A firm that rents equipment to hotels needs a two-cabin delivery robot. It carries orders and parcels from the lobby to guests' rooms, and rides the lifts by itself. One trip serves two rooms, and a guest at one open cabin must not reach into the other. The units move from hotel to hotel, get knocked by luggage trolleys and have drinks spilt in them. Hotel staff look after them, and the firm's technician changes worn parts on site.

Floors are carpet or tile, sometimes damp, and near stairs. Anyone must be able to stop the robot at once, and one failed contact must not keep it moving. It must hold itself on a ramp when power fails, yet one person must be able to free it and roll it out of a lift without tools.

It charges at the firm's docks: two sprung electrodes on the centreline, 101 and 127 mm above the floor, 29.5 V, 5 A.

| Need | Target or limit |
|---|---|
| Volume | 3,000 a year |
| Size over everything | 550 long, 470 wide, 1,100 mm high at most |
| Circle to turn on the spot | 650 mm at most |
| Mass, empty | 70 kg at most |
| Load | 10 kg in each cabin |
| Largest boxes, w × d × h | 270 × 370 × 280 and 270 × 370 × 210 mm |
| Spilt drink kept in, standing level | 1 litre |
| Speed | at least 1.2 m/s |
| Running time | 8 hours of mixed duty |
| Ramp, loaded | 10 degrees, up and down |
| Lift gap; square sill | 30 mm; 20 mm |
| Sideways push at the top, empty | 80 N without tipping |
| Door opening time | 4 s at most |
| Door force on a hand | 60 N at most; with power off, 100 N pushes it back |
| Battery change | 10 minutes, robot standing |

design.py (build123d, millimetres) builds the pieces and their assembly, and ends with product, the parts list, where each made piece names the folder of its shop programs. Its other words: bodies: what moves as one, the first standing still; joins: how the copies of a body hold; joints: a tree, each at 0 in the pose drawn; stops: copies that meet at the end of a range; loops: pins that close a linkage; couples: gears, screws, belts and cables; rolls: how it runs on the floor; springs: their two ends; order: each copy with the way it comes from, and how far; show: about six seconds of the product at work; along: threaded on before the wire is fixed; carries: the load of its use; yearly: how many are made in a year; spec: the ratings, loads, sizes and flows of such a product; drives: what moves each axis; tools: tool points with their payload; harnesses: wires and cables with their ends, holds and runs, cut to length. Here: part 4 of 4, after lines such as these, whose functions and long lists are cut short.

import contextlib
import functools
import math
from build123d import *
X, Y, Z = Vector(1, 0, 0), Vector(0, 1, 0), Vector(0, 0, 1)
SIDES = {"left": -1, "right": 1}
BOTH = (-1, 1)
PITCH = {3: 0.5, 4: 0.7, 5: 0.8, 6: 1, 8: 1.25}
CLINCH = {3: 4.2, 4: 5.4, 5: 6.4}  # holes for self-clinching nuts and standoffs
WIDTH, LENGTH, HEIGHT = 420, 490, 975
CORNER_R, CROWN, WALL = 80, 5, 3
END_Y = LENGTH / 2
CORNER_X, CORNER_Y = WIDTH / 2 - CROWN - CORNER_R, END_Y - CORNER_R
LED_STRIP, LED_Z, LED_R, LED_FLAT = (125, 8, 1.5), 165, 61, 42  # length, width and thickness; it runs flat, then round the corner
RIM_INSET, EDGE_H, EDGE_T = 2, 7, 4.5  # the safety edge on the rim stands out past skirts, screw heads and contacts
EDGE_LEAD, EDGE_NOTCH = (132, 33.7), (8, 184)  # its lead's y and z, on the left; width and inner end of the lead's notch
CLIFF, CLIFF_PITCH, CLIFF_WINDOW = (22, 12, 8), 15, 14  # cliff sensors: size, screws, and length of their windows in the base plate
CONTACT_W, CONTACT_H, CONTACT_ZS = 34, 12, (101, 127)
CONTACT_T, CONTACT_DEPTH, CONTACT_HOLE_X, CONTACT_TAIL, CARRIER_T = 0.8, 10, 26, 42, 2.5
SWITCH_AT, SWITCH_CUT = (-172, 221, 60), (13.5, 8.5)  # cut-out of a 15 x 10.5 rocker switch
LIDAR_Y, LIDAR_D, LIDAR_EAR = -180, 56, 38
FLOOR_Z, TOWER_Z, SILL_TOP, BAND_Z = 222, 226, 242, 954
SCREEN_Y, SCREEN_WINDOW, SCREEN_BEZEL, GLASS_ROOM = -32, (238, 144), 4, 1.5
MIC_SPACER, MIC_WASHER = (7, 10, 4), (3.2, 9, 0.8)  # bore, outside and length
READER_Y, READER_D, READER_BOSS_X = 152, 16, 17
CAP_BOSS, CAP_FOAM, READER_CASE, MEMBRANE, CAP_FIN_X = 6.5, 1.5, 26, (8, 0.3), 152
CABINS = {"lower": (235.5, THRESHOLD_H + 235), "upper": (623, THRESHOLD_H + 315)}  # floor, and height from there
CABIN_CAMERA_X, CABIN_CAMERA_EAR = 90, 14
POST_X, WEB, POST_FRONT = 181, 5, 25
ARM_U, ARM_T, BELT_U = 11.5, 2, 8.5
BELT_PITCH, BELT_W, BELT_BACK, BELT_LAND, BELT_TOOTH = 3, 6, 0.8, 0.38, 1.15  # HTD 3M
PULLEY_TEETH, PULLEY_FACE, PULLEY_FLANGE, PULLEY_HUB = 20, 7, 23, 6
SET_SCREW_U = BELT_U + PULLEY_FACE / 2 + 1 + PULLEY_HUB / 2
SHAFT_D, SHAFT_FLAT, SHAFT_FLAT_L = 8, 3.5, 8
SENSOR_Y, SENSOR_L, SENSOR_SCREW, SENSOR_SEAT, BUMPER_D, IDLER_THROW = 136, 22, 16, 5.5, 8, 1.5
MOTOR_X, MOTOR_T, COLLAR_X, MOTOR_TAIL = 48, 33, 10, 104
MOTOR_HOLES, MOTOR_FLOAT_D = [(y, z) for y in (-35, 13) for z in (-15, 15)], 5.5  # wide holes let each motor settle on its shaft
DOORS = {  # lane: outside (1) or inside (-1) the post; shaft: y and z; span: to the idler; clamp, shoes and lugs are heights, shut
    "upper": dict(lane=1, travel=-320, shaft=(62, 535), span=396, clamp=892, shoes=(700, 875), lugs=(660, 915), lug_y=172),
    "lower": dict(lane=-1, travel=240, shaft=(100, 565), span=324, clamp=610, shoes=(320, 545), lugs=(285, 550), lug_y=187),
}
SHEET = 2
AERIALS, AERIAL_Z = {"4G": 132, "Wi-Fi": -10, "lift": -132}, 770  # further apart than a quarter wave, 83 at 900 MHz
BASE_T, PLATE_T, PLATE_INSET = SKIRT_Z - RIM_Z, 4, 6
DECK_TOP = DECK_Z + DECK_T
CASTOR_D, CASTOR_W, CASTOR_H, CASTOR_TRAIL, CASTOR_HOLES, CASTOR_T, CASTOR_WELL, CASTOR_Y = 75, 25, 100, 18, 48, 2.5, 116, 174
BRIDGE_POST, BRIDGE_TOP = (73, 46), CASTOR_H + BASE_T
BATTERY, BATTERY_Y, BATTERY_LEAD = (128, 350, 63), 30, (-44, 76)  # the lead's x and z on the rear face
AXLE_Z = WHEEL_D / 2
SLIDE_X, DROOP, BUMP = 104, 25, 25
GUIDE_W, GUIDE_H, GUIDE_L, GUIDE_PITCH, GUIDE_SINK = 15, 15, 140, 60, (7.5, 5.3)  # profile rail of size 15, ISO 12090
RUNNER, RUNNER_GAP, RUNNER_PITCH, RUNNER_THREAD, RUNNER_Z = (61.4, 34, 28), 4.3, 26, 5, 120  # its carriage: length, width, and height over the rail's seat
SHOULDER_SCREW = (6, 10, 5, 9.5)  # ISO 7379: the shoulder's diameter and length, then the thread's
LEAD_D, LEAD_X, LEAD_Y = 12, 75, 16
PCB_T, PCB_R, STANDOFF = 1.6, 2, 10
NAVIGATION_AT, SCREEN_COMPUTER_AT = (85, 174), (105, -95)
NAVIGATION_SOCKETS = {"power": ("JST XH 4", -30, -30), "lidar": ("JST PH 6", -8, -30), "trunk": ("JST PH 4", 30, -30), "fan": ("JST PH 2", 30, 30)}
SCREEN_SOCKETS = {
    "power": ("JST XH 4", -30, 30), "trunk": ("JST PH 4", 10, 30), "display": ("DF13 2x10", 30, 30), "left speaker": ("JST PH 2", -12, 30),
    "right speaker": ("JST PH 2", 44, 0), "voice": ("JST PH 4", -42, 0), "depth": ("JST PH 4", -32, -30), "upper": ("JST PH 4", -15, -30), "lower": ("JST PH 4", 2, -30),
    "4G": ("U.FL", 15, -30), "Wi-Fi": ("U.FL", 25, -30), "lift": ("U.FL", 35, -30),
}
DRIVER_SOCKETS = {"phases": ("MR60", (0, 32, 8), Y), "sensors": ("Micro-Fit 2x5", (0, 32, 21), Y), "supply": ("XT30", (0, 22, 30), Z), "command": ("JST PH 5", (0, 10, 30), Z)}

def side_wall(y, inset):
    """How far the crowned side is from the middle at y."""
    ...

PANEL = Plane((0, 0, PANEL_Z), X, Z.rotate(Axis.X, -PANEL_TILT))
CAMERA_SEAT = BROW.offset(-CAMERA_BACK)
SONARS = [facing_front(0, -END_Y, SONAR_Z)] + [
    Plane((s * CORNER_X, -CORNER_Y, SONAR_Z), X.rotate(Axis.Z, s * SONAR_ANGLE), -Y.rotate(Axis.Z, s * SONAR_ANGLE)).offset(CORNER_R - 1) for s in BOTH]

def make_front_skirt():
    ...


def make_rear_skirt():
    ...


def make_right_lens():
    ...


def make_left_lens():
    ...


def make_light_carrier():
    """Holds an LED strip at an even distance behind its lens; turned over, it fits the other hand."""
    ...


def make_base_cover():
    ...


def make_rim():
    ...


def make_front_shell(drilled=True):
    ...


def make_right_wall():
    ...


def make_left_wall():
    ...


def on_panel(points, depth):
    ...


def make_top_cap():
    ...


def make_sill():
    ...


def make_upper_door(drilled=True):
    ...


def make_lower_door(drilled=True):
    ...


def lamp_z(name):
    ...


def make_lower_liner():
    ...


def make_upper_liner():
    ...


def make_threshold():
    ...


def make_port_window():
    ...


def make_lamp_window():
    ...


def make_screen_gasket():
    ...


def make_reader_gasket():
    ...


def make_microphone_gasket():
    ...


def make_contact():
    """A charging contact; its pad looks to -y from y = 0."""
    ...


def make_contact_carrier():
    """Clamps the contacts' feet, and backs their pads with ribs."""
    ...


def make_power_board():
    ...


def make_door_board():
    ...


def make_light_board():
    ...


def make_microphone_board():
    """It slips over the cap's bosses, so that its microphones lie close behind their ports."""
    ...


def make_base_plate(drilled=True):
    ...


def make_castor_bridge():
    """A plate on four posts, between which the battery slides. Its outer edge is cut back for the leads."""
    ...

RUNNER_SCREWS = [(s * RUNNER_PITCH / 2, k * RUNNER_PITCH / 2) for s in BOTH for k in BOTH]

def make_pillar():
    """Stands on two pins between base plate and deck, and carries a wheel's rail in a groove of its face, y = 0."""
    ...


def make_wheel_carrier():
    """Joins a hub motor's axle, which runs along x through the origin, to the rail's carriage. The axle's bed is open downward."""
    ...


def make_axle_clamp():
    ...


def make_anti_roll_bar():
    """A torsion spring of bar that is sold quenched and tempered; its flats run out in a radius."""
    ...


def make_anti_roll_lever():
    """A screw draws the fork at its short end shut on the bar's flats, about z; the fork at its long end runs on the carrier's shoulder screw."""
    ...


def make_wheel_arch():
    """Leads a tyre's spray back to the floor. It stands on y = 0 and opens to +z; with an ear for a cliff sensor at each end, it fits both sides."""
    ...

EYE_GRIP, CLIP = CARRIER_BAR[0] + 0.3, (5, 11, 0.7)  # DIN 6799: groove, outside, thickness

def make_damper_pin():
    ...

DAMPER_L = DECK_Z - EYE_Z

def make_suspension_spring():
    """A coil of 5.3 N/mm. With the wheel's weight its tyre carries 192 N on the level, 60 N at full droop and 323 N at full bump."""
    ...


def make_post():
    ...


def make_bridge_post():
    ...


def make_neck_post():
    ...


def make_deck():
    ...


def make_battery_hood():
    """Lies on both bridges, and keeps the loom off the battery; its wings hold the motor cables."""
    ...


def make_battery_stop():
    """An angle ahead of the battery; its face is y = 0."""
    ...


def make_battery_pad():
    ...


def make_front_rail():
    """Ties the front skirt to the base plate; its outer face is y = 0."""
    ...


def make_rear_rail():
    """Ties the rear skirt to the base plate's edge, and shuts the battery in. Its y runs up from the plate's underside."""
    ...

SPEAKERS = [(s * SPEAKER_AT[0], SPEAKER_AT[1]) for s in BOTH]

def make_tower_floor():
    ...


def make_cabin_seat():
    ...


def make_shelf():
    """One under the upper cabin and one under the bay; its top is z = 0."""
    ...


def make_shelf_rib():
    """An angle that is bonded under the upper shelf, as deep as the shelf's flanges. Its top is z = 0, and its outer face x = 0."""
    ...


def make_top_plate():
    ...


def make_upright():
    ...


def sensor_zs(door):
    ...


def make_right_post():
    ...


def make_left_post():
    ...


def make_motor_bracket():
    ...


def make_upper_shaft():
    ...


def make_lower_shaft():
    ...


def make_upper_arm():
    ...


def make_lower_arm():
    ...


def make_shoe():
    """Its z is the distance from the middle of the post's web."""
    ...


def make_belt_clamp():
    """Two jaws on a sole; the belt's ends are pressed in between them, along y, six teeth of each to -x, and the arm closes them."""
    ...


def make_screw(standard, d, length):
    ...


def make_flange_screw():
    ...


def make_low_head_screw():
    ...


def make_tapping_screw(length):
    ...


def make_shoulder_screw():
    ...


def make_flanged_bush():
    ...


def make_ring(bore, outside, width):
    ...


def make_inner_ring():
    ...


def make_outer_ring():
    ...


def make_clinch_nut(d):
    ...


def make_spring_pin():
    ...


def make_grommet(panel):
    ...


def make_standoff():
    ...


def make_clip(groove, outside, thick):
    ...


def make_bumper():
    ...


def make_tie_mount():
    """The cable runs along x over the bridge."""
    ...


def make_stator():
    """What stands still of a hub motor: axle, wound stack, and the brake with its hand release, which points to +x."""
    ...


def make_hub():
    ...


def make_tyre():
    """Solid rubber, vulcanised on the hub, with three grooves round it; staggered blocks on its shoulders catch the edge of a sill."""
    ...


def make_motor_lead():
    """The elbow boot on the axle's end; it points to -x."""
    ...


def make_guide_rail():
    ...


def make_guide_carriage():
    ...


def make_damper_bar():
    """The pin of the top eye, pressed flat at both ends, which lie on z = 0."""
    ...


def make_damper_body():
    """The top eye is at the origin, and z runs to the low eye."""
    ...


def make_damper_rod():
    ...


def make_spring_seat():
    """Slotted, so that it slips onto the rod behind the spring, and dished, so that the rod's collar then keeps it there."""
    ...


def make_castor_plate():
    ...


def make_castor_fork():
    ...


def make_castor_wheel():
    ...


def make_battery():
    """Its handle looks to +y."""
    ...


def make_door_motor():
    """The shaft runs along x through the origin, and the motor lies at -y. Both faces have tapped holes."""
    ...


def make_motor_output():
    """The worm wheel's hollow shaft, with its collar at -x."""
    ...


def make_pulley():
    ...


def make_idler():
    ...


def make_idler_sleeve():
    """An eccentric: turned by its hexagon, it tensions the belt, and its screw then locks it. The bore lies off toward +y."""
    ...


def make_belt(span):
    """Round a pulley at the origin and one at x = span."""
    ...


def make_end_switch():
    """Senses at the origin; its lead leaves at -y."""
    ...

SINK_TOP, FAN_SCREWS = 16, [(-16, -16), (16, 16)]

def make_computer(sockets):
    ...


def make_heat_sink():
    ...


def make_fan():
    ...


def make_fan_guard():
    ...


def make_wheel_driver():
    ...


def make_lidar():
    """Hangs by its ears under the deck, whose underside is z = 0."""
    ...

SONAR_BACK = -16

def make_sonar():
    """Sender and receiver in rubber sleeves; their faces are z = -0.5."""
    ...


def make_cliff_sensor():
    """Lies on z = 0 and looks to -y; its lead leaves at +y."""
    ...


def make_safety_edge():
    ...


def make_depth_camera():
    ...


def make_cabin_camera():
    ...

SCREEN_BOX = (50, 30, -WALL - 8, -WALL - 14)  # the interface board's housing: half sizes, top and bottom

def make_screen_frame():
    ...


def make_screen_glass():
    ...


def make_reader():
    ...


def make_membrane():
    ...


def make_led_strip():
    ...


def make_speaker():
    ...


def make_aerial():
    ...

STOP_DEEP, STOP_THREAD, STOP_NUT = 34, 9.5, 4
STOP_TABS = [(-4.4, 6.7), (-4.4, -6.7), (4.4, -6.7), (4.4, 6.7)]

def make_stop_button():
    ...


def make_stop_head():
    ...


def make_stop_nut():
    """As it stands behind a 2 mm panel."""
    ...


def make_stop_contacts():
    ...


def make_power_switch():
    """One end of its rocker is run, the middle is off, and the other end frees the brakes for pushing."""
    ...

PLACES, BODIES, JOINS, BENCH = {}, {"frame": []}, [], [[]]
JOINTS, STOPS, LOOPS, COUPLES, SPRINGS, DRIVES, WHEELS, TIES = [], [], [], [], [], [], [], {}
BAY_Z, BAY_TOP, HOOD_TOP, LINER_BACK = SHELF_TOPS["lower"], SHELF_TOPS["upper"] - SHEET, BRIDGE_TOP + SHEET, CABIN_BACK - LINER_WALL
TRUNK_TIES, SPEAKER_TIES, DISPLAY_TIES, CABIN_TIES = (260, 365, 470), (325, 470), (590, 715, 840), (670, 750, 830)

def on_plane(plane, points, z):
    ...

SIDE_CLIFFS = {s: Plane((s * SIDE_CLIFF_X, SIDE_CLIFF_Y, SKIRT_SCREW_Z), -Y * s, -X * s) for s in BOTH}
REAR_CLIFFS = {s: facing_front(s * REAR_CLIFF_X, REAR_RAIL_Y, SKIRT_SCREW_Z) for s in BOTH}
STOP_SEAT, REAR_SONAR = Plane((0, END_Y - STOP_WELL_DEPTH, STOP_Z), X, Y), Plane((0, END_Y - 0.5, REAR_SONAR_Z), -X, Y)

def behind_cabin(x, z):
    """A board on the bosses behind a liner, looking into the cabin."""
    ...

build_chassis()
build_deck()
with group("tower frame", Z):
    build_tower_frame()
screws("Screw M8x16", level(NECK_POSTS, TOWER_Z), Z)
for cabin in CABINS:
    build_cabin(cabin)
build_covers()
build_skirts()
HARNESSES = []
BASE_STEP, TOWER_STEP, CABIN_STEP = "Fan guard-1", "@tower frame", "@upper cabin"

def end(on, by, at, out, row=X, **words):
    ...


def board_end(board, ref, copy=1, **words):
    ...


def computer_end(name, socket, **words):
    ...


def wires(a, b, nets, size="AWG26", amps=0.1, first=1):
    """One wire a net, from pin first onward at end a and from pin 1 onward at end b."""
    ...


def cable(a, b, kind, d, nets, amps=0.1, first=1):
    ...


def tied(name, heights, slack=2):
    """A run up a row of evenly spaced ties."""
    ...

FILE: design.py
def harness(name, after, ends, runs, **words):
    runs = [run if isinstance(run, dict) else {"via": run} for run in runs]
    holds = {stop: TIES[stop] for run in runs for stop in run["via"] if isinstance(stop, str) and stop not in ends}
    HARNESSES.append({"name": name, "after": after, "ends": ends, "holds": holds, "runs": runs, **words})


DRIVER_Z = BRIDGE_TOP + STANDOFF


def driver_end(s, socket):
    kind, at, out = DRIVER_SOCKETS[socket]
    return end(f"Wheel driver-{BOTH.index(s) + 1}", kind, Vector(s * LEAD_X, -CASTOR_Y, DRIVER_Z) + at, out, keyed="by label")


def strip_ends(y, first):
    return {f"{hand} light": end(f"LED strip-{k}", "lead", (s * (CORNER_X - LED_FLAT), y * (CORNER_Y + LED_R + LED_STRIP[2] / 2), LED_Z), -X * s, Z, pitch=3)
            for k, (hand, s) in enumerate(SIDES.items(), first)}


def cliff_end(copy, seat):
    return end(f"Cliff sensor-{copy}", "lead", seat.from_local_coords((0, CLIFF[1] / 2, CLIFF[2] / 2)), Z, seat.x_dir)


PACK_END = Vector(BATTERY_LEAD[0], BATTERY_Y + BATTERY[1] / 2, BATTERY_LEAD[1])
harness("Battery lead", "Battery-1", {"pack": end("Battery-1", "lead", PACK_END, Y, pitch=5), "board": board_end("Power", "J1")},
        [["pack", 145, [-42, 224, 110], [-40, 226, 150], [-38, 214, 168], "board"]], wires=wires("board", "pack", "GND VPACK", "AWG12 silicone", 16.5))
harness("Thermistor lead", "Battery-1", {"pack": end("Battery-1", "lead", PACK_END + (12, 0, 10), Y), "board": board_end("Power", "J9")},
        [["pack", 95, [-26, 217, 110], [-20, 212, 140], "board"]], wires=wires("board", "pack", "PACK_HEAT GND"))
FRONT_PLUG = Vector(0, -185, 124)
harness("Base loom", BASE_STEP,
        {"J2": board_end("Power", "J2"), "J3": board_end("Power", "J3", keyed="by label"), "J4": board_end("Power", "J4", keyed="by label"), "J8": board_end("Power", "J8"),
         "scan": computer_end("Navigation", "lidar"), "lidar": end("Lidar-1", "JST PH 6", (0, LIDAR_Y + LIDAR_D / 2, DECK_TOP - 15), Y, after="@deck"),
         **{f"{hand} {socket}": driver_end(s, socket) for hand, s in SIDES.items() for socket in ("supply", "command")},
         "front": {"by": "Mini-Fit 2x3", "at": list(FRONT_PLUG), "out": list(Y), "row": list(X), "mates": "Front skirt loom.plug"}},
        [{"via": ["hood rear", 133, "hood front"], "cover": "braid"},
         ["J3", 190, [-80, 160, 162], [-25, 112, 150], "hood rear"], ["J4", 170, [-48, 160, 162], [-12, 112, 150], "hood rear"], ["J2", 85, [-3, 105, 146], "hood rear"], ["J8", 150, [-50, 108, 142], "hood rear"],
         ["scan", 140, [45, 115, 155], "hood rear"], ["hood front", 115, "lidar"],
         *(["hood front", free, [s * 45, -125, z], f"{hand} {socket}"] for hand, s in SIDES.items() for socket, free, z in (("supply", 155, 168), ("command", 170, 172))),
         ["hood front", 86, "bridge", 36, "front"]],
        wires=wires("J3", "left supply", "GND VLEFT", "AWG16 silicone", 9) + wires("J4", "right supply", "GND VRIGHT", "AWG16 silicone", 9)
        + wires("J8", "left command", "RUN_A RUN_B") + wires("J8", "right command", "RUN_A RUN_B", first=6)
        + wires("J8", "left command", "- - - - VRELEASE", "AWG24", 0.6) + wires("J8", "right command", "- - - - VRELEASE", "AWG24", 0.6, 6)
        + wires("J2", "front", "GND DOCK", "AWG16 silicone", 5) + wires("J2", "front", "- - +12V FRONT_LIGHT +12V FRONT_LIGHT")
        + wires("scan", "lidar", "+5V GND SCAN_TX SCAN_RX SCAN_SPIN SCAN_SYNC", amps=0.4),
        cables=[cable("J8", f"{hand} command", "2x0.14 twisted pair", 2.4, "- - CAN_H CAN_L", first=first) for first, hand in zip((1, 6), SIDES)])
for k, (hand, s) in enumerate(SIDES.items(), 1):
    harness(f"{hand.title()} motor cable", BASE_STEP, {"boot": end(f"Motor lead-{k}", "mould", (s * LEAD_X, LEAD_Y, AXLE_Z), Y), "phases": driver_end(s, "phases"), "sensors": driver_end(s, "sensors")},
            [{"via": ["boot", 290, [s * LEAD_X, 85, 122], [s * LEAD_X, 30, 164], [s * LEAD_X, -20, 138], f"{hand} wing"], "cover": "braid"}, [f"{hand} wing", 70, "phases"], [f"{hand} wing", 77, "sensors"]],
            wires=wires("boot", "phases", "U V W", "AWG16 silicone", 8, 11),
            cables=[cable("boot", "sensors", "10x0.14 screened robot cable", 5.5, "+5V GND HALL_U HALL_V HALL_W ENC_A ENC_B HEAT BRAKE_P BRAKE_N", 0.6)])
harness("Front skirt loom", "Contact carrier-1",
        {"plug": {"by": "Mini-Fit 2x3", "at": list(FRONT_PLUG), "out": list(-Y), "row": list(X), "mates": "Base loom.front"}, **strip_ends(-1, 1),
         **{pole: end(f"Contact-{k}", "spade 6.3", (CONTACT_TAIL, CONTACT_DEPTH - CONTACT_T / 2 - END_Y, z), X, Z) for k, (pole, z) in enumerate(zip(("minus", "plus"), CONTACT_ZS), 1)}},
        [{"via": ["plug", 225, [30, -216, 128], [110, -214, 122], [132, -226, 130], [105, -235, 134], "front right"], "cover": "braid"},  # the loop lets the skirt come off far enough for a hand
         ["front right", 100, [52, -228, 138], [74, -228, 118], [74, -236, 104], "minus"], ["front right", 75, [56, -226, 140], [74, -228, 130], "plus"],
         ["front right", 50, [58, -232, 154], "right light"], ["front right", 147, "front left", 75, [-90, -234, 150], [-66, -232, 158], "left light"]],
        wires=wires("plug", "minus", "GND", "AWG16 silicone", 5) + wires("plug", "plus", "DOCK", "AWG16 silicone", 5, 2)
        + wires("plug", "left light", "+12V FRONT_LIGHT", first=3) + wires("plug", "right light", "+12V FRONT_LIGHT", first=5))
STOP_PINS = {str(k): list(at) for k, at in enumerate(on_plane(STOP_SEAT, STOP_TABS, -STOP_DEEP), 1)}
harness("Rear skirt loom", "Cliff sensor-4",  # soldered and tied on the bench; its one plug goes in before the skirt slides home
        {"board": board_end("Power", "J7"), **strip_ends(1, 3), "button": end("Stop contacts-1", "solder", STOP_SEAT.offset(-STOP_DEEP).origin, -Y, pins=STOP_PINS),
         "switch": end("Power switch-1", "solder", Vector(SWITCH_AT) + (0, -7, SWITCH_CUT[1] / 2), Z, pitch=4.5), "sonar": end("Sonar-4", "JST PH 4", REAR_SONAR.offset(SONAR_BACK).origin, -Y),
         **{f"{hand} cliff": cliff_end(k, REAR_CLIFFS[s]) for k, (hand, s) in enumerate(SIDES.items(), 3)}},
        [{"via": ["board", 255, [-150, 190, 162], [-182, 162, 150], [-188, 175, 124], [-162, 216, 117], [-120, 234, 114], "rear left"], "cover": "braid"},  # the skirt comes 200 off before its plug is pulled
         ["rear left", 190, [-52, 234, 100], [-125, 237, 88], [-160, 225, 82], "switch"], ["rear left", 75, "left light"], ["rear left", 115, "button"], ["rear left", 130, "sonar"],
         ["rear left", 80, [-50, 236, 95], "left cliff"], ["rear left", 147, "rear right", 65, "right light"], ["rear right", 105, [88, 236, 98], [62, 235, 78], "right cliff"]],
        wires=wires("board", "switch", "VLOGIC VFUSED VRELEASE", "AWG22", 1.5) + wires("board", "button", "+12V RUN_A +12V RUN_B", "AWG24", first=4)
        + wires("board", "left light", "+12V REAR_LIGHT", first=8) + wires("board", "right light", "+12V REAR_LIGHT", first=10) + wires("board", "sonar", "+5V GND TRIG_4 ECHO_4", first=12)
        + wires("board", "left cliff", "+12V GND CLIFF_3", first=16) + wires("board", "right cliff", "+12V GND CLIFF_4", first=19))
harness("Left floor lead", BASE_STEP,
        {"board": board_end("Power", "J10"), "cliff": cliff_end(1, SIDE_CLIFFS[-1]), "edge": end("Safety edge-1", "lead", (-side_wall(EDGE_LEAD[0], RIM_INSET), *EDGE_LEAD), X, Y)},
        [["board", 135, [-172, 160, 145], [-184, 115, 135], "left arch", 52, "cliff"], ["left arch", 105, [-176, 122, 68], [-187, 132, 42], "edge"]],
        wires=wires("board", "cliff", "+12V GND CLIFF_1") + wires("board", "edge", "EDGE GND", first=4))
harness("Right floor lead", BASE_STEP, {"board": board_end("Power", "J11"), "cliff": cliff_end(2, SIDE_CLIFFS[1])},
        [["board", 125, [40, 125, 138], "pillar", 100, [160, 100, 122], "right arch", 52, "cliff"]], wires=wires("board", "cliff", "+12V GND CLIFF_2"))
harness("Navigation link", BASE_STEP, {"board": board_end("Power", "J6"), "computer": computer_end("Navigation", "power")},
        [["board", 90, [18, 127, 146], "computer"]], wires=wires("board", "computer", "+12V GND BASE_TX BASE_RX", "AWG22", 1.1))
harness("Fan lead", BASE_STEP, {"fan": end("Fan-1", "lead", (NAVIGATION_AT[0] + 20, NAVIGATION_AT[1], DRIVER_Z + SINK_TOP + 5), X, Y), "computer": computer_end("Navigation", "fan")},
        [["fan", 55, [118, 178, 140], "computer"]], wires=wires("computer", "fan", "+12V GND"))

harness("Power trunk", TOWER_STEP, {"base": board_end("Power", "J5"), "bay": board_end("Door", "J1")},
        [{"via": ["base", 145, [-161, 116, 200], *tied("power", TRUNK_TIES), 125, [-160, 95, 518], "power bay", 85, [-134, -10, 545], "bay"], "cover": "braid"}],
        wires=wires("base", "bay", "VDOOR VLOGIC - GND GND", "AWG22", 0.9), cables=[cable("base", "bay", "2x0.25 twisted pair", 2.6, "- - CAN_H - - CAN_L")])
harness("Data trunk", TOWER_STEP, {"base": computer_end("Navigation", "trunk"), "bay": computer_end("Screen", "trunk")},
        [["base", 165, [135, 132, 165], [160, 115, 205], *tied("data", TRUNK_TIES), 125, [160, 95, 518], "data bay", 135, [122, -35, 552], "bay"]],
        cables=[cable("base", "bay", "4x0.14 twisted pair data cable", 4, "ETH_TXP ETH_TXN ETH_RXP ETH_RXN")])
for k, (name, ref, net, run) in enumerate((("upper", "J2", "UP", [135, [10, -66, 542], [-50, -76, 550]]), ("lower", "J3", "LOW", [90, [-45, -38, 562]])), 1):
    lane, (y, z) = DOORS[name]["lane"], DOORS[name]["shaft"]
    harness(f"{name.title()} door motor lead", "Door board-1", {"motor": end(f"Door motor-{k}", "JST PH 6", (lane * (MOTOR_X - MOTOR_T / 2), y - MOTOR_TAIL, z), -Y, keyed="by label"), "board": board_end("Door", ref, keyed="by length")},
            [["motor", *run, "board"]], wires=wires("board", "motor", f"{net}_M1 {net}_M2 +5V GND {net}_A {net}_B", "AWG24", 0.7))
harness("Screen link", "Screen computer-1", {"board": board_end("Door", "J8"), "computer": computer_end("Screen", "power")},
        [["board", 95, [-52, -105, 538], "link", 95, [55, -68, 540], "computer"]], wires=wires("board", "computer", "+12V GND DOOR_TX DOOR_RX", "AWG22", 1.1))


def switch_ends(name, first):
    door = DOORS[name]
    x = door["lane"] * POST_X + WEB / 2 + 3.5
    return {state: end(f"End switch-{first + k}", "lead", (x, SENSOR_Y, z - SENSOR_L), -Z, Y) for k, (state, z) in enumerate(zip(("shut", "open"), sensor_zs(door)))}


TAPES = {"upper": (838, 758, 678, 598), "lower": (785, 730, 675, 620)}  # flat on the web, where the door's arm passes over
for name, heights in TAPES.items():
    for k, z in enumerate(heights, 1):
        TIES[f"{name} tape {k}"] = {"by": "tape", "on": "Right post-1" if name == "upper" else "Left post-1", "at": [DOORS[name]["lane"] * POST_X + WEB / 2 + 1.1, SENSOR_Y - 11, z], "along": list(Z)}
harness("Upper end switches", "Upper belt-2", {**switch_ends("upper", 3), "board": board_end("Door", "J4", keyed="by label")},
        [["shut", 34, *tied("upper tape", TAPES["upper"], 0), 80, "upper foot"], ["open", 35, "upper foot"],
         ["upper foot", 85, [188, 105, 498], "upper front", 150, [192, 25, 510], [172, 5, 526], [135, 5, 532], "bay right", 148, "bay left", 80, [-82, -14, 540], "board"]],
        wires=wires("board", "shut", "+12V GND UP_SHUT") + wires("board", "open", "+12V GND UP_OPEN", first=4))
harness("Lower end switches", "Lower belt-2", {**switch_ends("lower", 1), "board": board_end("Door", "J5")},
        [["open", 47, *tied("lower tape", TAPES["lower"], 0), 75, "lower foot"], ["shut", 46, "lower foot"],
         ["lower foot", 150, [-150, 125, 516], [-118, 80, 512], "lower bay", 85, [-112, -12, 540], "board"]],
        wires=wires("board", "shut", "+12V GND LOW_SHUT") + wires("board", "open", "+12V GND LOW_OPEN", first=4))
for k, (hand, run) in enumerate((("left", [92, "left speaker 3", 105, [-160, -100, 605], "ceiling left", 145, "ceiling right", 145, [88, -65, 590]]), ("right", [130, [182, -118, 530], [162, -100, 548]])), 1):
    x, y = SPEAKERS[k - 1]
    harness(f"{hand.title()} speaker lead", TOWER_STEP, {"speaker": end(f"Speaker-{k}", "solder", (x, y + 17.5, TOWER_Z + 8), Z, pitch=8), "computer": computer_end("Screen", f"{hand} speaker")},
            [{"via": ["speaker", 130, [x, -90, 272], *tied(f"{hand} speaker", SPEAKER_TIES), *run, "computer"], "cover": "twisted"}], wires=wires("computer", "speaker", f"SPEAKER_{k}P SPEAKER_{k}N", amps=0.6))

harness("Cabin lamps", CABIN_STEP, {"board": board_end("Door", "J6"), "lower": board_end("Light", "J1", 1), "upper": board_end("Light", "J1", 2)},
        [["board", 180, [-120, -170, 535], [-75, -214, 490], "lower lamp", 110, [-35, -213, 392], "lower"], ["board", 180, [-110, -205, 610], *tied("lamp", CABIN_TIES, 10), 75, "upper"]],
        wires=wires("board", "upper", "+12V UP_LAMP>RETURN") + wires("board", "lower", "+12V LOW_LAMP>RETURN", first=3))
harness("Front sonars", CABIN_STEP, {"board": board_end("Door", "J7"), **{f"sonar {k}": end(f"Sonar-{k}", "JST PH 4", seat.offset(SONAR_BACK).origin, -seat.z_dir, seat.x_dir) for k, seat in enumerate(SONARS, 1)}},
        [["board", 165, [-94, -170, 545], [-100, -216, 495], "sonar high", 148, "sonar low", 90, [-92, -212, 240], "floor left", 145, "floor right", 85, [120, -208, 236], "sonar 3"],
         ["sonar low", 85, [-125, -212, 250], "sonar 2"], ["floor left", 85, [-15, -213, 240], "sonar 1"]],
        wires=[wire for k in (1, 2, 3) for wire in wires("board", f"sonar {k}", f"+5V GND TRIG_{k} ECHO_{k}", first=4 * k - 3)])
CAMERA_ENDS = {"depth": end("Depth camera-1", "lead", CAMERA_SEAT.from_local_coords((36, 2, 6)), X, CAMERA_SEAT.y_dir),
               **{name: end(f"Cabin camera-{k}", "lead", behind_cabin(CABIN_CAMERA_X, lamp_z(name)).from_local_coords((0, -12, 4)), -Z) for k, name in enumerate(CABINS, 1)}}
for name, run in (("depth", [135, [60, -220, 925], *tied("depth", CABIN_TIES)[::-1], 195, [66, -195, 600]]), ("upper", [66, *tied("camera", CABIN_TIES)[::-1], 195, [88, -195, 600]]),
                  ("lower", [90, [110, -214, 400], "lower camera", 190, [125, -210, 500], [110, -155, 550]])):
    harness(f"{name.title()} camera lead", CABIN_STEP, {"camera": CAMERA_ENDS[name], "computer": computer_end("Screen", name)}, [["camera", *run, "computer"]],
            cables=[cable("camera", "computer", "4x0.08 screened data cable", 2.8, "+5V USB_DN USB_DP GND", 0.4)])
harness("Aerial leads", CABIN_STEP,
        {**{radio: computer_end("Screen", radio, exit=list(-Y)) for radio in AERIALS},
         **{f"{radio} aerial": end(f"Aerial-{k}", "lead", (x, LINER_BACK - 0.9, AERIAL_Z - 25), -Z) for k, (radio, x) in enumerate(AERIALS.items(), 1)}},
        [*([radio, 190, [130, -205, 570], "4G tie"] for radio in AERIALS), ["4G tie", 97, "4G aerial"],
         ["4G tie", 150, [90, -221, 698], [40, -221, 705], "Wi-Fi tie", 55, "Wi-Fi aerial"], ["Wi-Fi tie", 126, [-80, -219, 705], "lift tie", 55, "lift aerial"]],
        cables=[{"kind": "coax", "d": 1.13, "from": radio, "to": f"{radio} aerial", "amps": 0.1} for radio in AERIALS])

INTERFACE = -sum(SCREEN_BOX[2:]) / 2
harness("Display cable", CABIN_STEP, {"computer": computer_end("Screen", "display"), "screen": end("Screen frame-1", "DF13 2x10", on_panel([(SCREEN_BOX[0], SCREEN_Y)], INTERFACE)[0], X, PANEL.y_dir)},
        [{"via": ["computer", 115, [160, -95, 555], *tied("display", DISPLAY_TIES), 282, [182, -60, 890], [167, -34, 938], [130, -32, 956], "screen"], "cover": "braid"}],
        cables=[{"kind": "LVDS and USB data cable", "d": 4.5, "from": "computer", "to": "screen", "amps": 0.9}])
harness("Microphone lead", CABIN_STEP, {"board": board_end("Microphone", "J1"), "computer": computer_end("Screen", "voice")},
        [["computer", 225, [45, -150, 580], [32, -205, 600], *tied("voice", CABIN_TIES), 195, [50, -213, 880], [52, -208, 940], [62, -180, 948], "board"]],
        cables=[cable("board", "computer", "4x0.08 screened data cable", 2.8, "+5V USB_DN USB_DP GND")])
harness("Reader lead", "Reader-1", {"reader": end("Reader-1", "lead", on_panel([(0, READER_Y - READER_CASE / 2)], WALL + CAP_BOSS)[0], -PANEL.y_dir), "board": board_end("Microphone", "J2")},
        [["reader", 65, "cap", 140, "screen", 125, "board"]], wires=wires("board", "reader", "+3V3 GND PRINT_TX PRINT_RX", "AWG28", 0.03))


# ---------------------------------------------------------------- materials and bought parts

STEEL, WHITE, BLACK = "mild steel S235", "#f2f2f0 plastic", "black plastic"
MADE = {
    ("ABS", WHITE): ["Front skirt", "Rear skirt", "Base cover", "Front shell", "Right wall", "Left wall", "Sill", "Lower liner", "Upper liner", "Threshold", "Light carrier"],
    ("ABS", BLACK): ["Wheel arch"],
    ("PC-ABS", WHITE): ["Top cap", "Upper door", "Lower door"],
    ("PC", "#bcd8ff plastic"): ["Right lens", "Left lens"],
    ("acrylic", "#101216 plastic"): ["Port window"],
    ("acrylic", "clear"): ["Lamp window"],
    ("PA6", BLACK): ["Contact carrier"],
    ("acetal (POM)", BLACK): ["Shoe", "Belt clamp"],
    ("rubber EPDM", "black rubber"): ["Rim", "Cabin seat"],
    ("foam", "black rubber"): ["Screen gasket", "Microphone gasket", "Reader gasket", "Battery pad"],
    ("brass C260", "nickel"): ["Contact"],
    ("FR4", "green plastic"): ["Power board", "Door board", "Light board", "Microphone board"],
    (STEEL, "zinc steel"): ["Base plate", "Castor bridge", "Pillar", "Battery hood", "Battery stop", "Front rail", "Motor bracket", "Upper arm", "Lower arm"],
    (STEEL, "black paint"): ["Tower floor", "Rear rail"],
    ("free-cutting steel 11SMnPb30", "zinc steel"): ["Post", "Bridge post", "Neck post"],
    ("bolt steel 23MnB4", "blackened steel"): ["Damper pin"],
    ("alloy steel 42CrMo4", "blackened steel"): ["Anti-roll lever"],
    ("hardened shaft steel", "steel"): ["Upper shaft", "Lower shaft"],
    ("alloy steel 42CrMo4", "steel"): ["Anti-roll bar"],
    ("spring steel", "blue paint"): ["Suspension spring"],
    ("aluminium 6061-T6", "aluminium"): ["Wheel carrier", "Axle clamp"],
    ("aluminium 6063-T6", "aluminium"): ["Upright", "Right post", "Left post"],
    ("aluminium 5052-H32", "aluminium"): ["Deck", "Shelf", "Shelf rib", "Top plate"],
}


def unit(name, material, finish, grams, **words):
    return {"bought": name, "material": material, "finish": finish, "grams": grams, **words}  # the material is that of its case or largest part


def thread(male, d, start, end, pitch=None):
    return {"male": male, "d": d, "pitch": pitch or PITCH[d], "from": list(start), "to": list(end)}


HUB_MOTOR = "hub servo motor 160 x 45 with tyre, 24 to 36 V, 300 W, 8 N m, with Hall sensors, encoder, thermistor and 10 N m spring-applied brake with hand release"
GUIDE = f"profile rail and carriage 15, standard, {GUIDE_L} long, 11.4 kN"
BEARING = "flanged ball bearing F688ZZ, 8 x 16 x 5"
DAMPER = f"coil-over oil damper, {DAMPER_L:g} between eyes, stroke {DROOP + BUMP}, with bar pin and rubber end stops"
CASTOR = "swivel castor, top plate 60 x 60, holes 48 x 48, 75 x 25 polyurethane, 60 kg"
DOOR_MOTOR = "worm gear motor 24 V 120 rpm, 0.6 N m, 58 x 40, hollow shaft 8 mm, with Hall encoder and 0.6 N m slip clutch"
IDLER = "toothed idler HTD 3M, 20 teeth, on ball bearings, with eccentric bush, bore 5"
SCREEN = "10.1 inch touch display 5 V 4 W with interface board"
STOP = "low emergency stop button 16 mm, fluted head 30 x 21, twist release, 2 NC"
BOUGHT = {
    **{name: {"bought": f"{standard} {name.split()[-1]}"} for name in PLACES for kind, standard in (
        ("Screw", "ISO7380"), ("Cap screw", "ISO4762"), ("Countersunk", "ISO10642"), ("Set screw", "ISO4026"), ("Tapping", "TAPPING"),
        ("Clinch nut", "CLINCH"), ("E-clip", "DIN6799")) if name.startswith(kind)},
    "Screw M3x8": {"bought": "ISO7380 M3x8", "finish": "zinc steel"},
    "Flange screw M4x8": unit("flanged button head screw M4 x 8, ISO 7380-2, class 10.9", "steel", "blackened steel", 1.5, threads=[thread(True, 4, (0, 0, 0), (0, 0, -8))]),
    "Low-head screw 3x10": unit("thread-forming screw for plastics 3 x 10, low head 6 x 1.3", "steel", "zinc steel", 0.7, threads=[thread(True, 3, (0, 0, 0), (0, 0, -10), -1.3)]),
    "Shoulder screw 6x10": unit("shoulder screw ISO 7379 6 x 10, M5", "steel", "blackened steel", 6, threads=[thread(True, SHOULDER_SCREW[2], (0, 0, 0), (0, 0, -SHOULDER_SCREW[3]))]),
    "Flanged bush": unit("flanged plain bush 8 x 10 x 10, polymer", "acetal (POM)", "dark grey plastic", 0.6),
    "Spacer": unit("round spacer 7 x 10 x 4, nylon", "PA6", WHITE, 0.2),
    "Washer M3": unit("large washer ISO 7093 M3, 3.2 x 9 x 0.8", "steel", "zinc steel", 0.35),
    "Bearing 688 inner ring": unit(BEARING, "bearing steel 100Cr6", "steel", 1.3),
    "Bearing 688 outer ring": unit(BEARING, "bearing steel 100Cr6", "steel", 3.2),
    "Standoff": unit("male-female hexagon standoff M3 x 10 + 4, 5.5 across flats, brass", "brass C360", "brass", 2,
                     threads=[thread(True, 3, (0, 0, 0), (0, 0, -4)), thread(False, 3, (0, 0, STANDOFF), (0, 0, STANDOFF - 7))]),
    "Clinch standoff": {"bought": f"STANDOFF M3x{SHEET + STANDOFF}"},
    "Spring pin": unit("slotted spring pin ISO 8752 3 x 12, heavy duty, 6.32 kN", "spring steel", "blackened steel", 0.4, flexible=True),
    "Floor grommet": unit(f"rubber grommet for a 25 mm hole, 25 x 19, {PLATE_T} mm panel", "rubber", "black rubber", 3.5, flexible=True),
    "Membrane": unit("self-adhesive waterproof acoustic membrane, 8 across", "fabric", "black rubber", 0.01),
    "LED strip": unit("self-adhesive flexible LED strip 125 x 8, 15 LEDs, 12 V 1.2 W, with leads", "silicone", WHITE, 2),
    "Bumper": unit("rubber buffer 8 x 6 with M3 stud", "rubber", "black rubber", 0.8, threads=[thread(True, 3, (0, 0, 0), (0, 0, -4.5))]),
    "Tie mount": unit("self-adhesive cable tie mount 12 x 12", "PA6", WHITE, 0.3),
    "Stator": unit(HUB_MOTOR, "steel C45", "black paint", 2500),
    "Hub": unit(HUB_MOTOR, "aluminium A380", "aluminium", 1150),
    "Tyre": unit(HUB_MOTOR, "rubber", "black rubber", 320),
    "Motor lead": unit(HUB_MOTOR, "rubber", "black rubber", 5),
    "Guide rail": unit(GUIDE, "bearing steel 100Cr6", "steel", 200),
    "Guide carriage": unit(GUIDE, "bearing steel 100Cr6", "steel", 180, threads=[thread(False, 4, (*at, RUNNER[2]), (*at, RUNNER[2] - RUNNER_THREAD)) for at in RUNNER_SCREWS]),
    "Damper bar": unit(DAMPER, "steel C45", "zinc steel", 35),
    "Damper body": unit(DAMPER, "aluminium 6061-T6", "black paint", 70),
    "Damper rod": unit(DAMPER, "steel C45", "chrome", 45),
    "Spring seat": unit(DAMPER, STEEL, "black paint", 8),
    "Castor plate": unit(CASTOR, STEEL, "zinc steel", 110),
    "Castor fork": unit(CASTOR, STEEL, "zinc steel", 170),
    "Castor wheel": unit(CASTOR, "PA6", "dark grey plastic", 95),
    "Battery": unit("LiFePO4 battery pack 25.6 V 25 Ah with handle, protection board, thermistor and 30 A fuse", "ABS", "#23508c plastic", 5600),
    "Door motor": unit(DOOR_MOTOR, "zinc", "zinc steel", 330,
                       threads=[thread(False, 4, (s * MOTOR_T / 2, y, z), (s * (MOTOR_T / 2 - 8), y, z)) for s in BOTH for y, z in MOTOR_HOLES]),
    "Motor output": unit(DOOR_MOTOR, "steel C45", "steel", 40, threads=[thread(False, 4, *[(COLLAR_X - MOTOR_X + MOTOR_T / 2, 0, z) for z in (9, SHAFT_FLAT)])]),
    "Pulley": unit("timing pulley HTD 3M, 20 teeth, for 6 wide, bore 8", "aluminium 6061-T6", "aluminium", 9,
                   threads=[thread(False, 4, *[(x, 0, SET_SCREW_U - BELT_U) for x in (9, SHAFT_FLAT)])]),
    "Idler": unit(IDLER, "aluminium 6061-T6", "aluminium", 4),
    "Idler sleeve": unit(IDLER, "bearing steel 100Cr6", "steel", 7),
    **{f"{name.title()} belt": unit(f"timing belt round-tooth 3 mm, 6 wide, open, {2 * door['span'] + PULLEY_TEETH * BELT_PITCH} long", "rubber CR", "black rubber", 11) for name, door in DOORS.items()},
    "End switch": unit("inductive proximity switch 12 x 28 x 7, 12 V 0.1 W, NPN, 4 mm range", "PBT-GF30", BLACK, 5),
    "Navigation computer": unit("single-board computer 100 x 72, 12 V 10 W", "FR4", "green plastic", 75),
    "Screen computer": unit("single-board computer 100 x 72 with 4G, Wi-Fi, lift radio and amplifier, 12 V 5 W", "FR4", "green plastic", 80),
    "Heat sink": unit("heat sink 60 x 40 x 12 with thermal adhesive pad", "aluminium 6063-T6", "black paint", 55, threads=[thread(False, 3, (x, y, SINK_TOP), (x, y, SINK_TOP - 8)) for x, y in FAN_SCREWS]),
    "Fan": unit("fan 40 x 40 x 10, 12 V 0.8 W", "PBT-GF30", BLACK, 14),
    "Fan guard": unit("finger guard 40 x 40, steel", STEEL, "chrome", 6),
    "Wheel driver": unit("brushless servo driver 24 V, 10 A, 25 A peak, CAN, with brake output and a 24 V brake release input that works unpowered", "aluminium 6063-T6", "black paint", 210),
    "Lidar": unit("2D lidar, 270 degrees, 25 m, 5 V 2 W", "PC", BLACK, 160),
    "Sonar": unit("ultrasonic range sensor pair in rubber sleeves, 5 V 0.05 W", "ABS", BLACK, 12),
    "Cliff sensor": unit("photoelectric sensor with background suppression 22 x 12 x 8, 80 mm range, 12 V 0.2 W, NPN, with lead", "PBT-GF30", BLACK, 5),
    "Safety edge": unit("self-adhesive miniature safety edge 7 x 4.5, 1630 long, 1 mm to switch, 8k2 end resistor, with lead", "TPE", "black rubber", 40),
    "Depth camera": unit("stereo depth camera module, USB, 5 V 2 W", "aluminium 6063-T6", "black paint", 30),
    "Cabin camera": unit("wide-angle camera module, USB, 5 V 0.5 W", "FR4", BLACK, 8),
    "Screen frame": unit(SCREEN, "aluminium 5052-H32", "black paint", 260),
    "Screen glass": unit(SCREEN, "glass", "#3f74c8 plastic", 170),
    "Reader": unit("capacitive fingerprint reader 3.3 V 0.1 W", "ABS", "dark grey plastic", 6),
    "Speaker": unit("speaker 40 x 40, 4 ohm 3 W", STEEL, "black paint", 35),
    "Aerial": unit("self-adhesive board aerial 14 x 50 with U.FL lead", "FR4", BLACK, 2),
    "Stop button": unit(STOP, "PA6", BLACK, 5, threads=[thread(True, 16, (0, 0, -0.5), (0, 0, -STOP_THREAD), 1)]),
    "Stop head": unit(STOP, "PA6", "#d01818 plastic", 6),
    "Stop nut": unit(STOP, "PA6", BLACK, 1.5, threads=[thread(False, 16, (0, 0, -2), (0, 0, -2 - STOP_NUT), 1)]),
    "Stop contacts": unit(STOP, "PA6", "dark grey plastic", 5),
    "Power switch": unit("rocker switch 15 x 10.5, on-off-on, 3 A, snap-in", "PA6", BLACK, 2),
}
PIECES = {name: {"folder": name.lower().replace(" ", "_").replace("-", "_"), "material": material, "finish": finish} for (material, finish), names in MADE.items() for name in names} | BOUGHT


def copies(name, piece):
    return [where * piece for where in PLACES[name]]


if __name__ == "__main__":
    assembly = Compound(children=[
        *copies("Front skirt", make_front_skirt()),  # Front skirt
        *copies("Rear skirt", make_rear_skirt()),  # Rear skirt
        *copies("Base cover", make_base_cover()),  # Base cover
        *copies("Front shell", make_front_shell()),  # Front shell
        *copies("Right wall", make_right_wall()),  # Right wall
        *copies("Left wall", make_left_wall()),  # Left wall
        *copies("Sill", make_sill()),  # Sill
        *copies("Lower liner", make_lower_liner()),  # Lower liner
        *copies("Upper liner", make_upper_liner()),  # Upper liner
        *copies("Threshold", make_threshold()),  # Threshold
        *copies("Light carrier", make_light_carrier()),  # Light carrier
        *copies("Top cap", make_top_cap()),  # Top cap
        *copies("Upper door", make_upper_door()),  # Upper door
        *copies("Lower door", make_lower_door()),  # Lower door
        *copies("Right lens", make_right_lens()),  # Right lens
        *copies("Left lens", make_left_lens()),  # Left lens
        *copies("Port window", make_port_window()),  # Port window
        *copies("Lamp window", make_lamp_window()),  # Lamp window
        *copies("Contact carrier", make_contact_carrier()),  # Contact carrier
        *copies("Shoe", make_shoe()),  # Shoe
        *copies("Belt clamp", make_belt_clamp()),  # Belt clamp
        *copies("Rim", make_rim()),  # Rim
        *copies("Screen gasket", make_screen_gasket()),  # Screen gasket
        *copies("Microphone gasket", make_microphone_gasket()),  # Microphone gasket
        *copies("Reader gasket", make_reader_gasket()),  # Reader gasket
        *copies("Battery pad", make_battery_pad()),  # Battery pad
        *copies("Contact", make_contact()),  # Contact
        *copies("Power board", make_power_board()),  # Power board
        *copies("Door board", make_door_board()),  # Door board
        *copies("Light board", make_light_board()),  # Light board
        *copies("Microphone board", make_microphone_board()),  # Microphone board
        *copies("Base plate", make_base_plate()),  # Base plate
        *copies("Castor bridge", make_castor_bridge()),  # Castor bridge
        *copies("Pillar", make_pillar()),  # Pillar
        *copies("Battery hood", make_battery_hood()),  # Battery hood
        *copies("Battery stop", make_battery_stop()),  # Battery stop
        *copies("Front rail", make_front_rail()),  # Front rail
        *copies("Rear rail", make_rear_rail()),  # Rear rail
        *copies("Cabin seat", make_cabin_seat()),  # Cabin seat
        *copies("Shelf", make_shelf()),  # Shelf
        *copies("Shelf rib", make_shelf_rib()),  # Shelf rib
        *copies("Top plate", make_top_plate()),  # Top plate
        *copies("Motor bracket", make_motor_bracket()),  # Motor bracket
        *copies("Upper arm", make_upper_arm()),  # Upper arm
        *copies("Lower arm", make_lower_arm()),  # Lower arm
        *copies("Tower floor", make_tower_floor()),  # Tower floor
        *copies("Post", make_post()),  # Post
        *copies("Bridge post", make_bridge_post()),  # Bridge post
        *copies("Neck post", make_neck_post()),  # Neck post
        *copies("Damper pin", make_damper_pin()),  # Damper pin
        *copies("Upper shaft", make_upper_shaft()),  # Upper shaft
        *copies("Lower shaft", make_lower_shaft()),  # Lower shaft
        *copies("Suspension spring", make_suspension_spring()),  # Suspension spring
        *copies("Wheel carrier", make_wheel_carrier()),  # Wheel carrier
        *copies("Axle clamp", make_axle_clamp()),  # Axle clamp
        *copies("Anti-roll bar", make_anti_roll_bar()),  # Anti-roll bar
        *copies("Anti-roll lever", make_anti_roll_lever()),  # Anti-roll lever
        *copies("Wheel arch", make_wheel_arch()),  # Wheel arch
        *copies("Upright", make_upright()),  # Upright
        *copies("Right post", make_right_post()),  # Right post
        *copies("Left post", make_left_post()),  # Left post
        *copies("Deck", make_deck()),  # Deck
        *copies("Standoff", make_standoff()),  # Standoff
        *copies("Spring pin", make_spring_pin()),  # Spring pin

        *copies("Floor grommet", make_grommet(PLATE_T)),  # Floor grommet
        *copies("Membrane", make_membrane()),  # Membrane
        *copies("LED strip", make_led_strip()),  # LED strip
        *copies("Bumper", make_bumper()),  # Bumper
        *copies("Tie mount", make_tie_mount()),  # Tie mount
        *copies("Stator", make_stator()),  # Stator
        *copies("Hub", make_hub()),  # Hub
        *copies("Tyre", make_tyre()),  # Tyre
        *copies("Motor lead", make_motor_lead()),  # Motor lead
        *copies("Guide rail", make_guide_rail()),  # Guide rail
        *copies("Guide carriage", make_guide_carriage()),  # Guide carriage
        *copies("Damper bar", make_damper_bar()),  # Damper bar
        *copies("Damper body", make_damper_body()),  # Damper body
        *copies("Damper rod", make_damper_rod()),  # Damper rod
        *copies("Spring seat", make_spring_seat()),  # Spring seat
        *copies("Castor plate", make_castor_plate()),  # Castor plate
        *copies("Castor fork", make_castor_fork()),  # Castor fork
        *copies("Castor wheel", make_castor_wheel()),  # Castor wheel
        *copies("Battery", make_battery()),  # Battery
        *copies("Door motor", make_door_motor()),  # Door motor
        *copies("Motor output", make_motor_output()),  # Motor output
        *copies("Pulley", make_pulley()),  # Pulley
        *copies("Idler", make_idler()),  # Idler
        *copies("Idler sleeve", make_idler_sleeve()),  # Idler sleeve
        *copies("Upper belt", make_belt(DOORS["upper"]["span"])),  # Upper belt
        *copies("Lower belt", make_belt(DOORS["lower"]["span"])),  # Lower belt
        *copies("End switch", make_end_switch()),  # End switch
        *copies("Navigation computer", make_computer(NAVIGATION_SOCKETS)),  # Navigation computer
        *copies("Screen computer", make_computer(SCREEN_SOCKETS)),  # Screen computer
        *copies("Heat sink", make_heat_sink()),  # Heat sink
        *copies("Fan", make_fan()),  # Fan
        *copies("Fan guard", make_fan_guard()),  # Fan guard
        *copies("Wheel driver", make_wheel_driver()),  # Wheel driver
        *copies("Lidar", make_lidar()),  # Lidar
        *copies("Sonar", make_sonar()),  # Sonar
        *copies("Cliff sensor", make_cliff_sensor()),  # Cliff sensor
        *copies("Safety edge", make_safety_edge()),  # Safety edge
        *copies("Depth camera", make_depth_camera()),  # Depth camera
        *copies("Cabin camera", make_cabin_camera()),  # Cabin camera
        *copies("Screen frame", make_screen_frame()),  # Screen frame
        *copies("Screen glass", make_screen_glass()),  # Screen glass
        *copies("Reader", make_reader()),  # Reader
        *copies("Speaker", make_speaker()),  # Speaker
        *copies("Aerial", make_aerial()),  # Aerial
        *copies("Stop button", make_stop_button()),  # Stop button
        *copies("Stop head", make_stop_head()),  # Stop head
        *copies("Stop nut", make_stop_nut()),  # Stop nut
        *copies("Stop contacts", make_stop_contacts()),  # Stop contacts
        *copies("Power switch", make_power_switch()),  # Power switch
        *copies("Bearing 688 inner ring", make_inner_ring()),  # Bearing 688 inner ring
        *copies("Bearing 688 outer ring", make_outer_ring()),  # Bearing 688 outer ring
        *copies("Cap screw M4x16", make_screw("ISO4762", 4, 16)),  # Cap screw M4x16
        *copies("Cap screw M4x25", make_screw("ISO4762", 4, 25)),  # Cap screw M4x25
        *copies("Cap screw M6x20", make_screw("ISO4762", 6, 20)),  # Cap screw M6x20
        *copies("Clinch nut M3", make_clinch_nut(3)),  # Clinch nut M3
        *copies("Clinch nut M4", make_clinch_nut(4)),  # Clinch nut M4
        *copies("Clinch nut M5", make_clinch_nut(5)),  # Clinch nut M5
        *copies("Clinch standoff", make_ring(3, CLINCH[3], SHEET + STANDOFF)),  # Clinch standoff
        *copies("Countersunk screw M5x20", make_screw("ISO10642", 5, 20)),  # Countersunk screw M5x20
        *copies("Countersunk screw M8x20", make_screw("ISO10642", 8, 20)),  # Countersunk screw M8x20
        *copies("E-clip 5", make_clip(*CLIP)),  # E-clip 5
        *copies("Flange screw M4x8", make_flange_screw()),  # Flange screw M4x8
        *copies("Low-head screw 3x10", make_low_head_screw()),  # Low-head screw 3x10
        *copies("Screw M3x10", make_screw("ISO7380", 3, 10)),  # Screw M3x10
        *copies("Screw M3x16", make_screw("ISO7380", 3, 16)),  # Screw M3x16
        *copies("Screw M3x6", make_screw("ISO7380", 3, 6)),  # Screw M3x6
        *copies("Screw M3x8", make_screw("ISO7380", 3, 8)),  # Screw M3x8
        *copies("Screw M4x10", make_screw("ISO7380", 4, 10)),  # Screw M4x10
        *copies("Screw M4x16", make_screw("ISO7380", 4, 16)),  # Screw M4x16
        *copies("Screw M4x6", make_screw("ISO7380", 4, 6)),  # Screw M4x6
        *copies("Screw M4x8", make_screw("ISO7380", 4, 8)),  # Screw M4x8
        *copies("Screw M5x12", make_screw("ISO7380", 5, 12)),  # Screw M5x12
        *copies("Screw M5x16", make_screw("ISO7380", 5, 16)),  # Screw M5x16
        *copies("Screw M6x10", make_screw("ISO7380", 6, 10)),  # Screw M6x10
        *copies("Screw M6x12", make_screw("ISO7380", 6, 12)),  # Screw M6x12
        *copies("Screw M8x16", make_screw("ISO7380", 8, 16)),  # Screw M8x16
        *copies("Screw M8x20", make_screw("ISO7380", 8, 20)),  # Screw M8x20
        *copies("Set screw M4x5", make_screw("ISO4026", 4, 5)),  # Set screw M4x5
        *copies("Tapping screw 2.9x8", make_tapping_screw(8)),  # Tapping screw 2.9x8
        *copies("Tapping screw 2.9x9.5", make_tapping_screw(9.5)),  # Tapping screw 2.9x9.5
        *copies("Tapping screw 2.9x16", make_tapping_screw(16)),  # Tapping screw 2.9x16
        *copies("Shoulder screw 6x10", make_shoulder_screw()),  # Shoulder screw 6x10
        *copies("Flanged bush", make_flanged_bush()),  # Flanged bush
        *copies("Spacer", make_ring(*MIC_SPACER)),  # Spacer
        *copies("Washer M3", make_ring(*MIC_WASHER)),  # Washer M3
    ])

product = {
    "name": "Two-cabin hotel delivery robot",
    "yearly": 3000,
    "pieces": PIECES,
    "bodies": BODIES,
    "joins": JOINS,
    "joints": JOINTS,
    "stops": STOPS,
    "loops": LOOPS,
    "couples": COUPLES,
    "springs": SPRINGS,
    "drives": DRIVES,
    "rolls": {"along": [0, -1, 0], "wheels": WHEELS},
    "tools": [{"on": f"{name.title()} liner-1", "at": [0, 0, floor], "payload_kg": 10} for name, (floor, _) in CABINS.items()],
    "carries": [{"on": [f"{name.title()} liner-1"], "newtons": 100} for name in CABINS],
    "harnesses": HARNESSES,
    "order": BENCH[0],
    "show": [
        {"light": True, "seconds": 0.3},
        {"move": {"roll": 500}, "seconds": 1.5},
        {"move": {"upper door": DOORS["upper"]["travel"]}, "seconds": 1.3},
        {"move": {"upper door": 0}, "seconds": 1},
        {"move": {"lower door": DOORS["lower"]["travel"]}, "seconds": 1.1},
        {"move": {"lower door": 0}, "seconds": 0.9},
        {"move": {"roll": 0}, "seconds": 1.2},
    ],
    "spec": {"size": [WIDTH, LENGTH, HEIGHT], "grams": 63000, "volts": 25.6, "run_hours": 8},
}
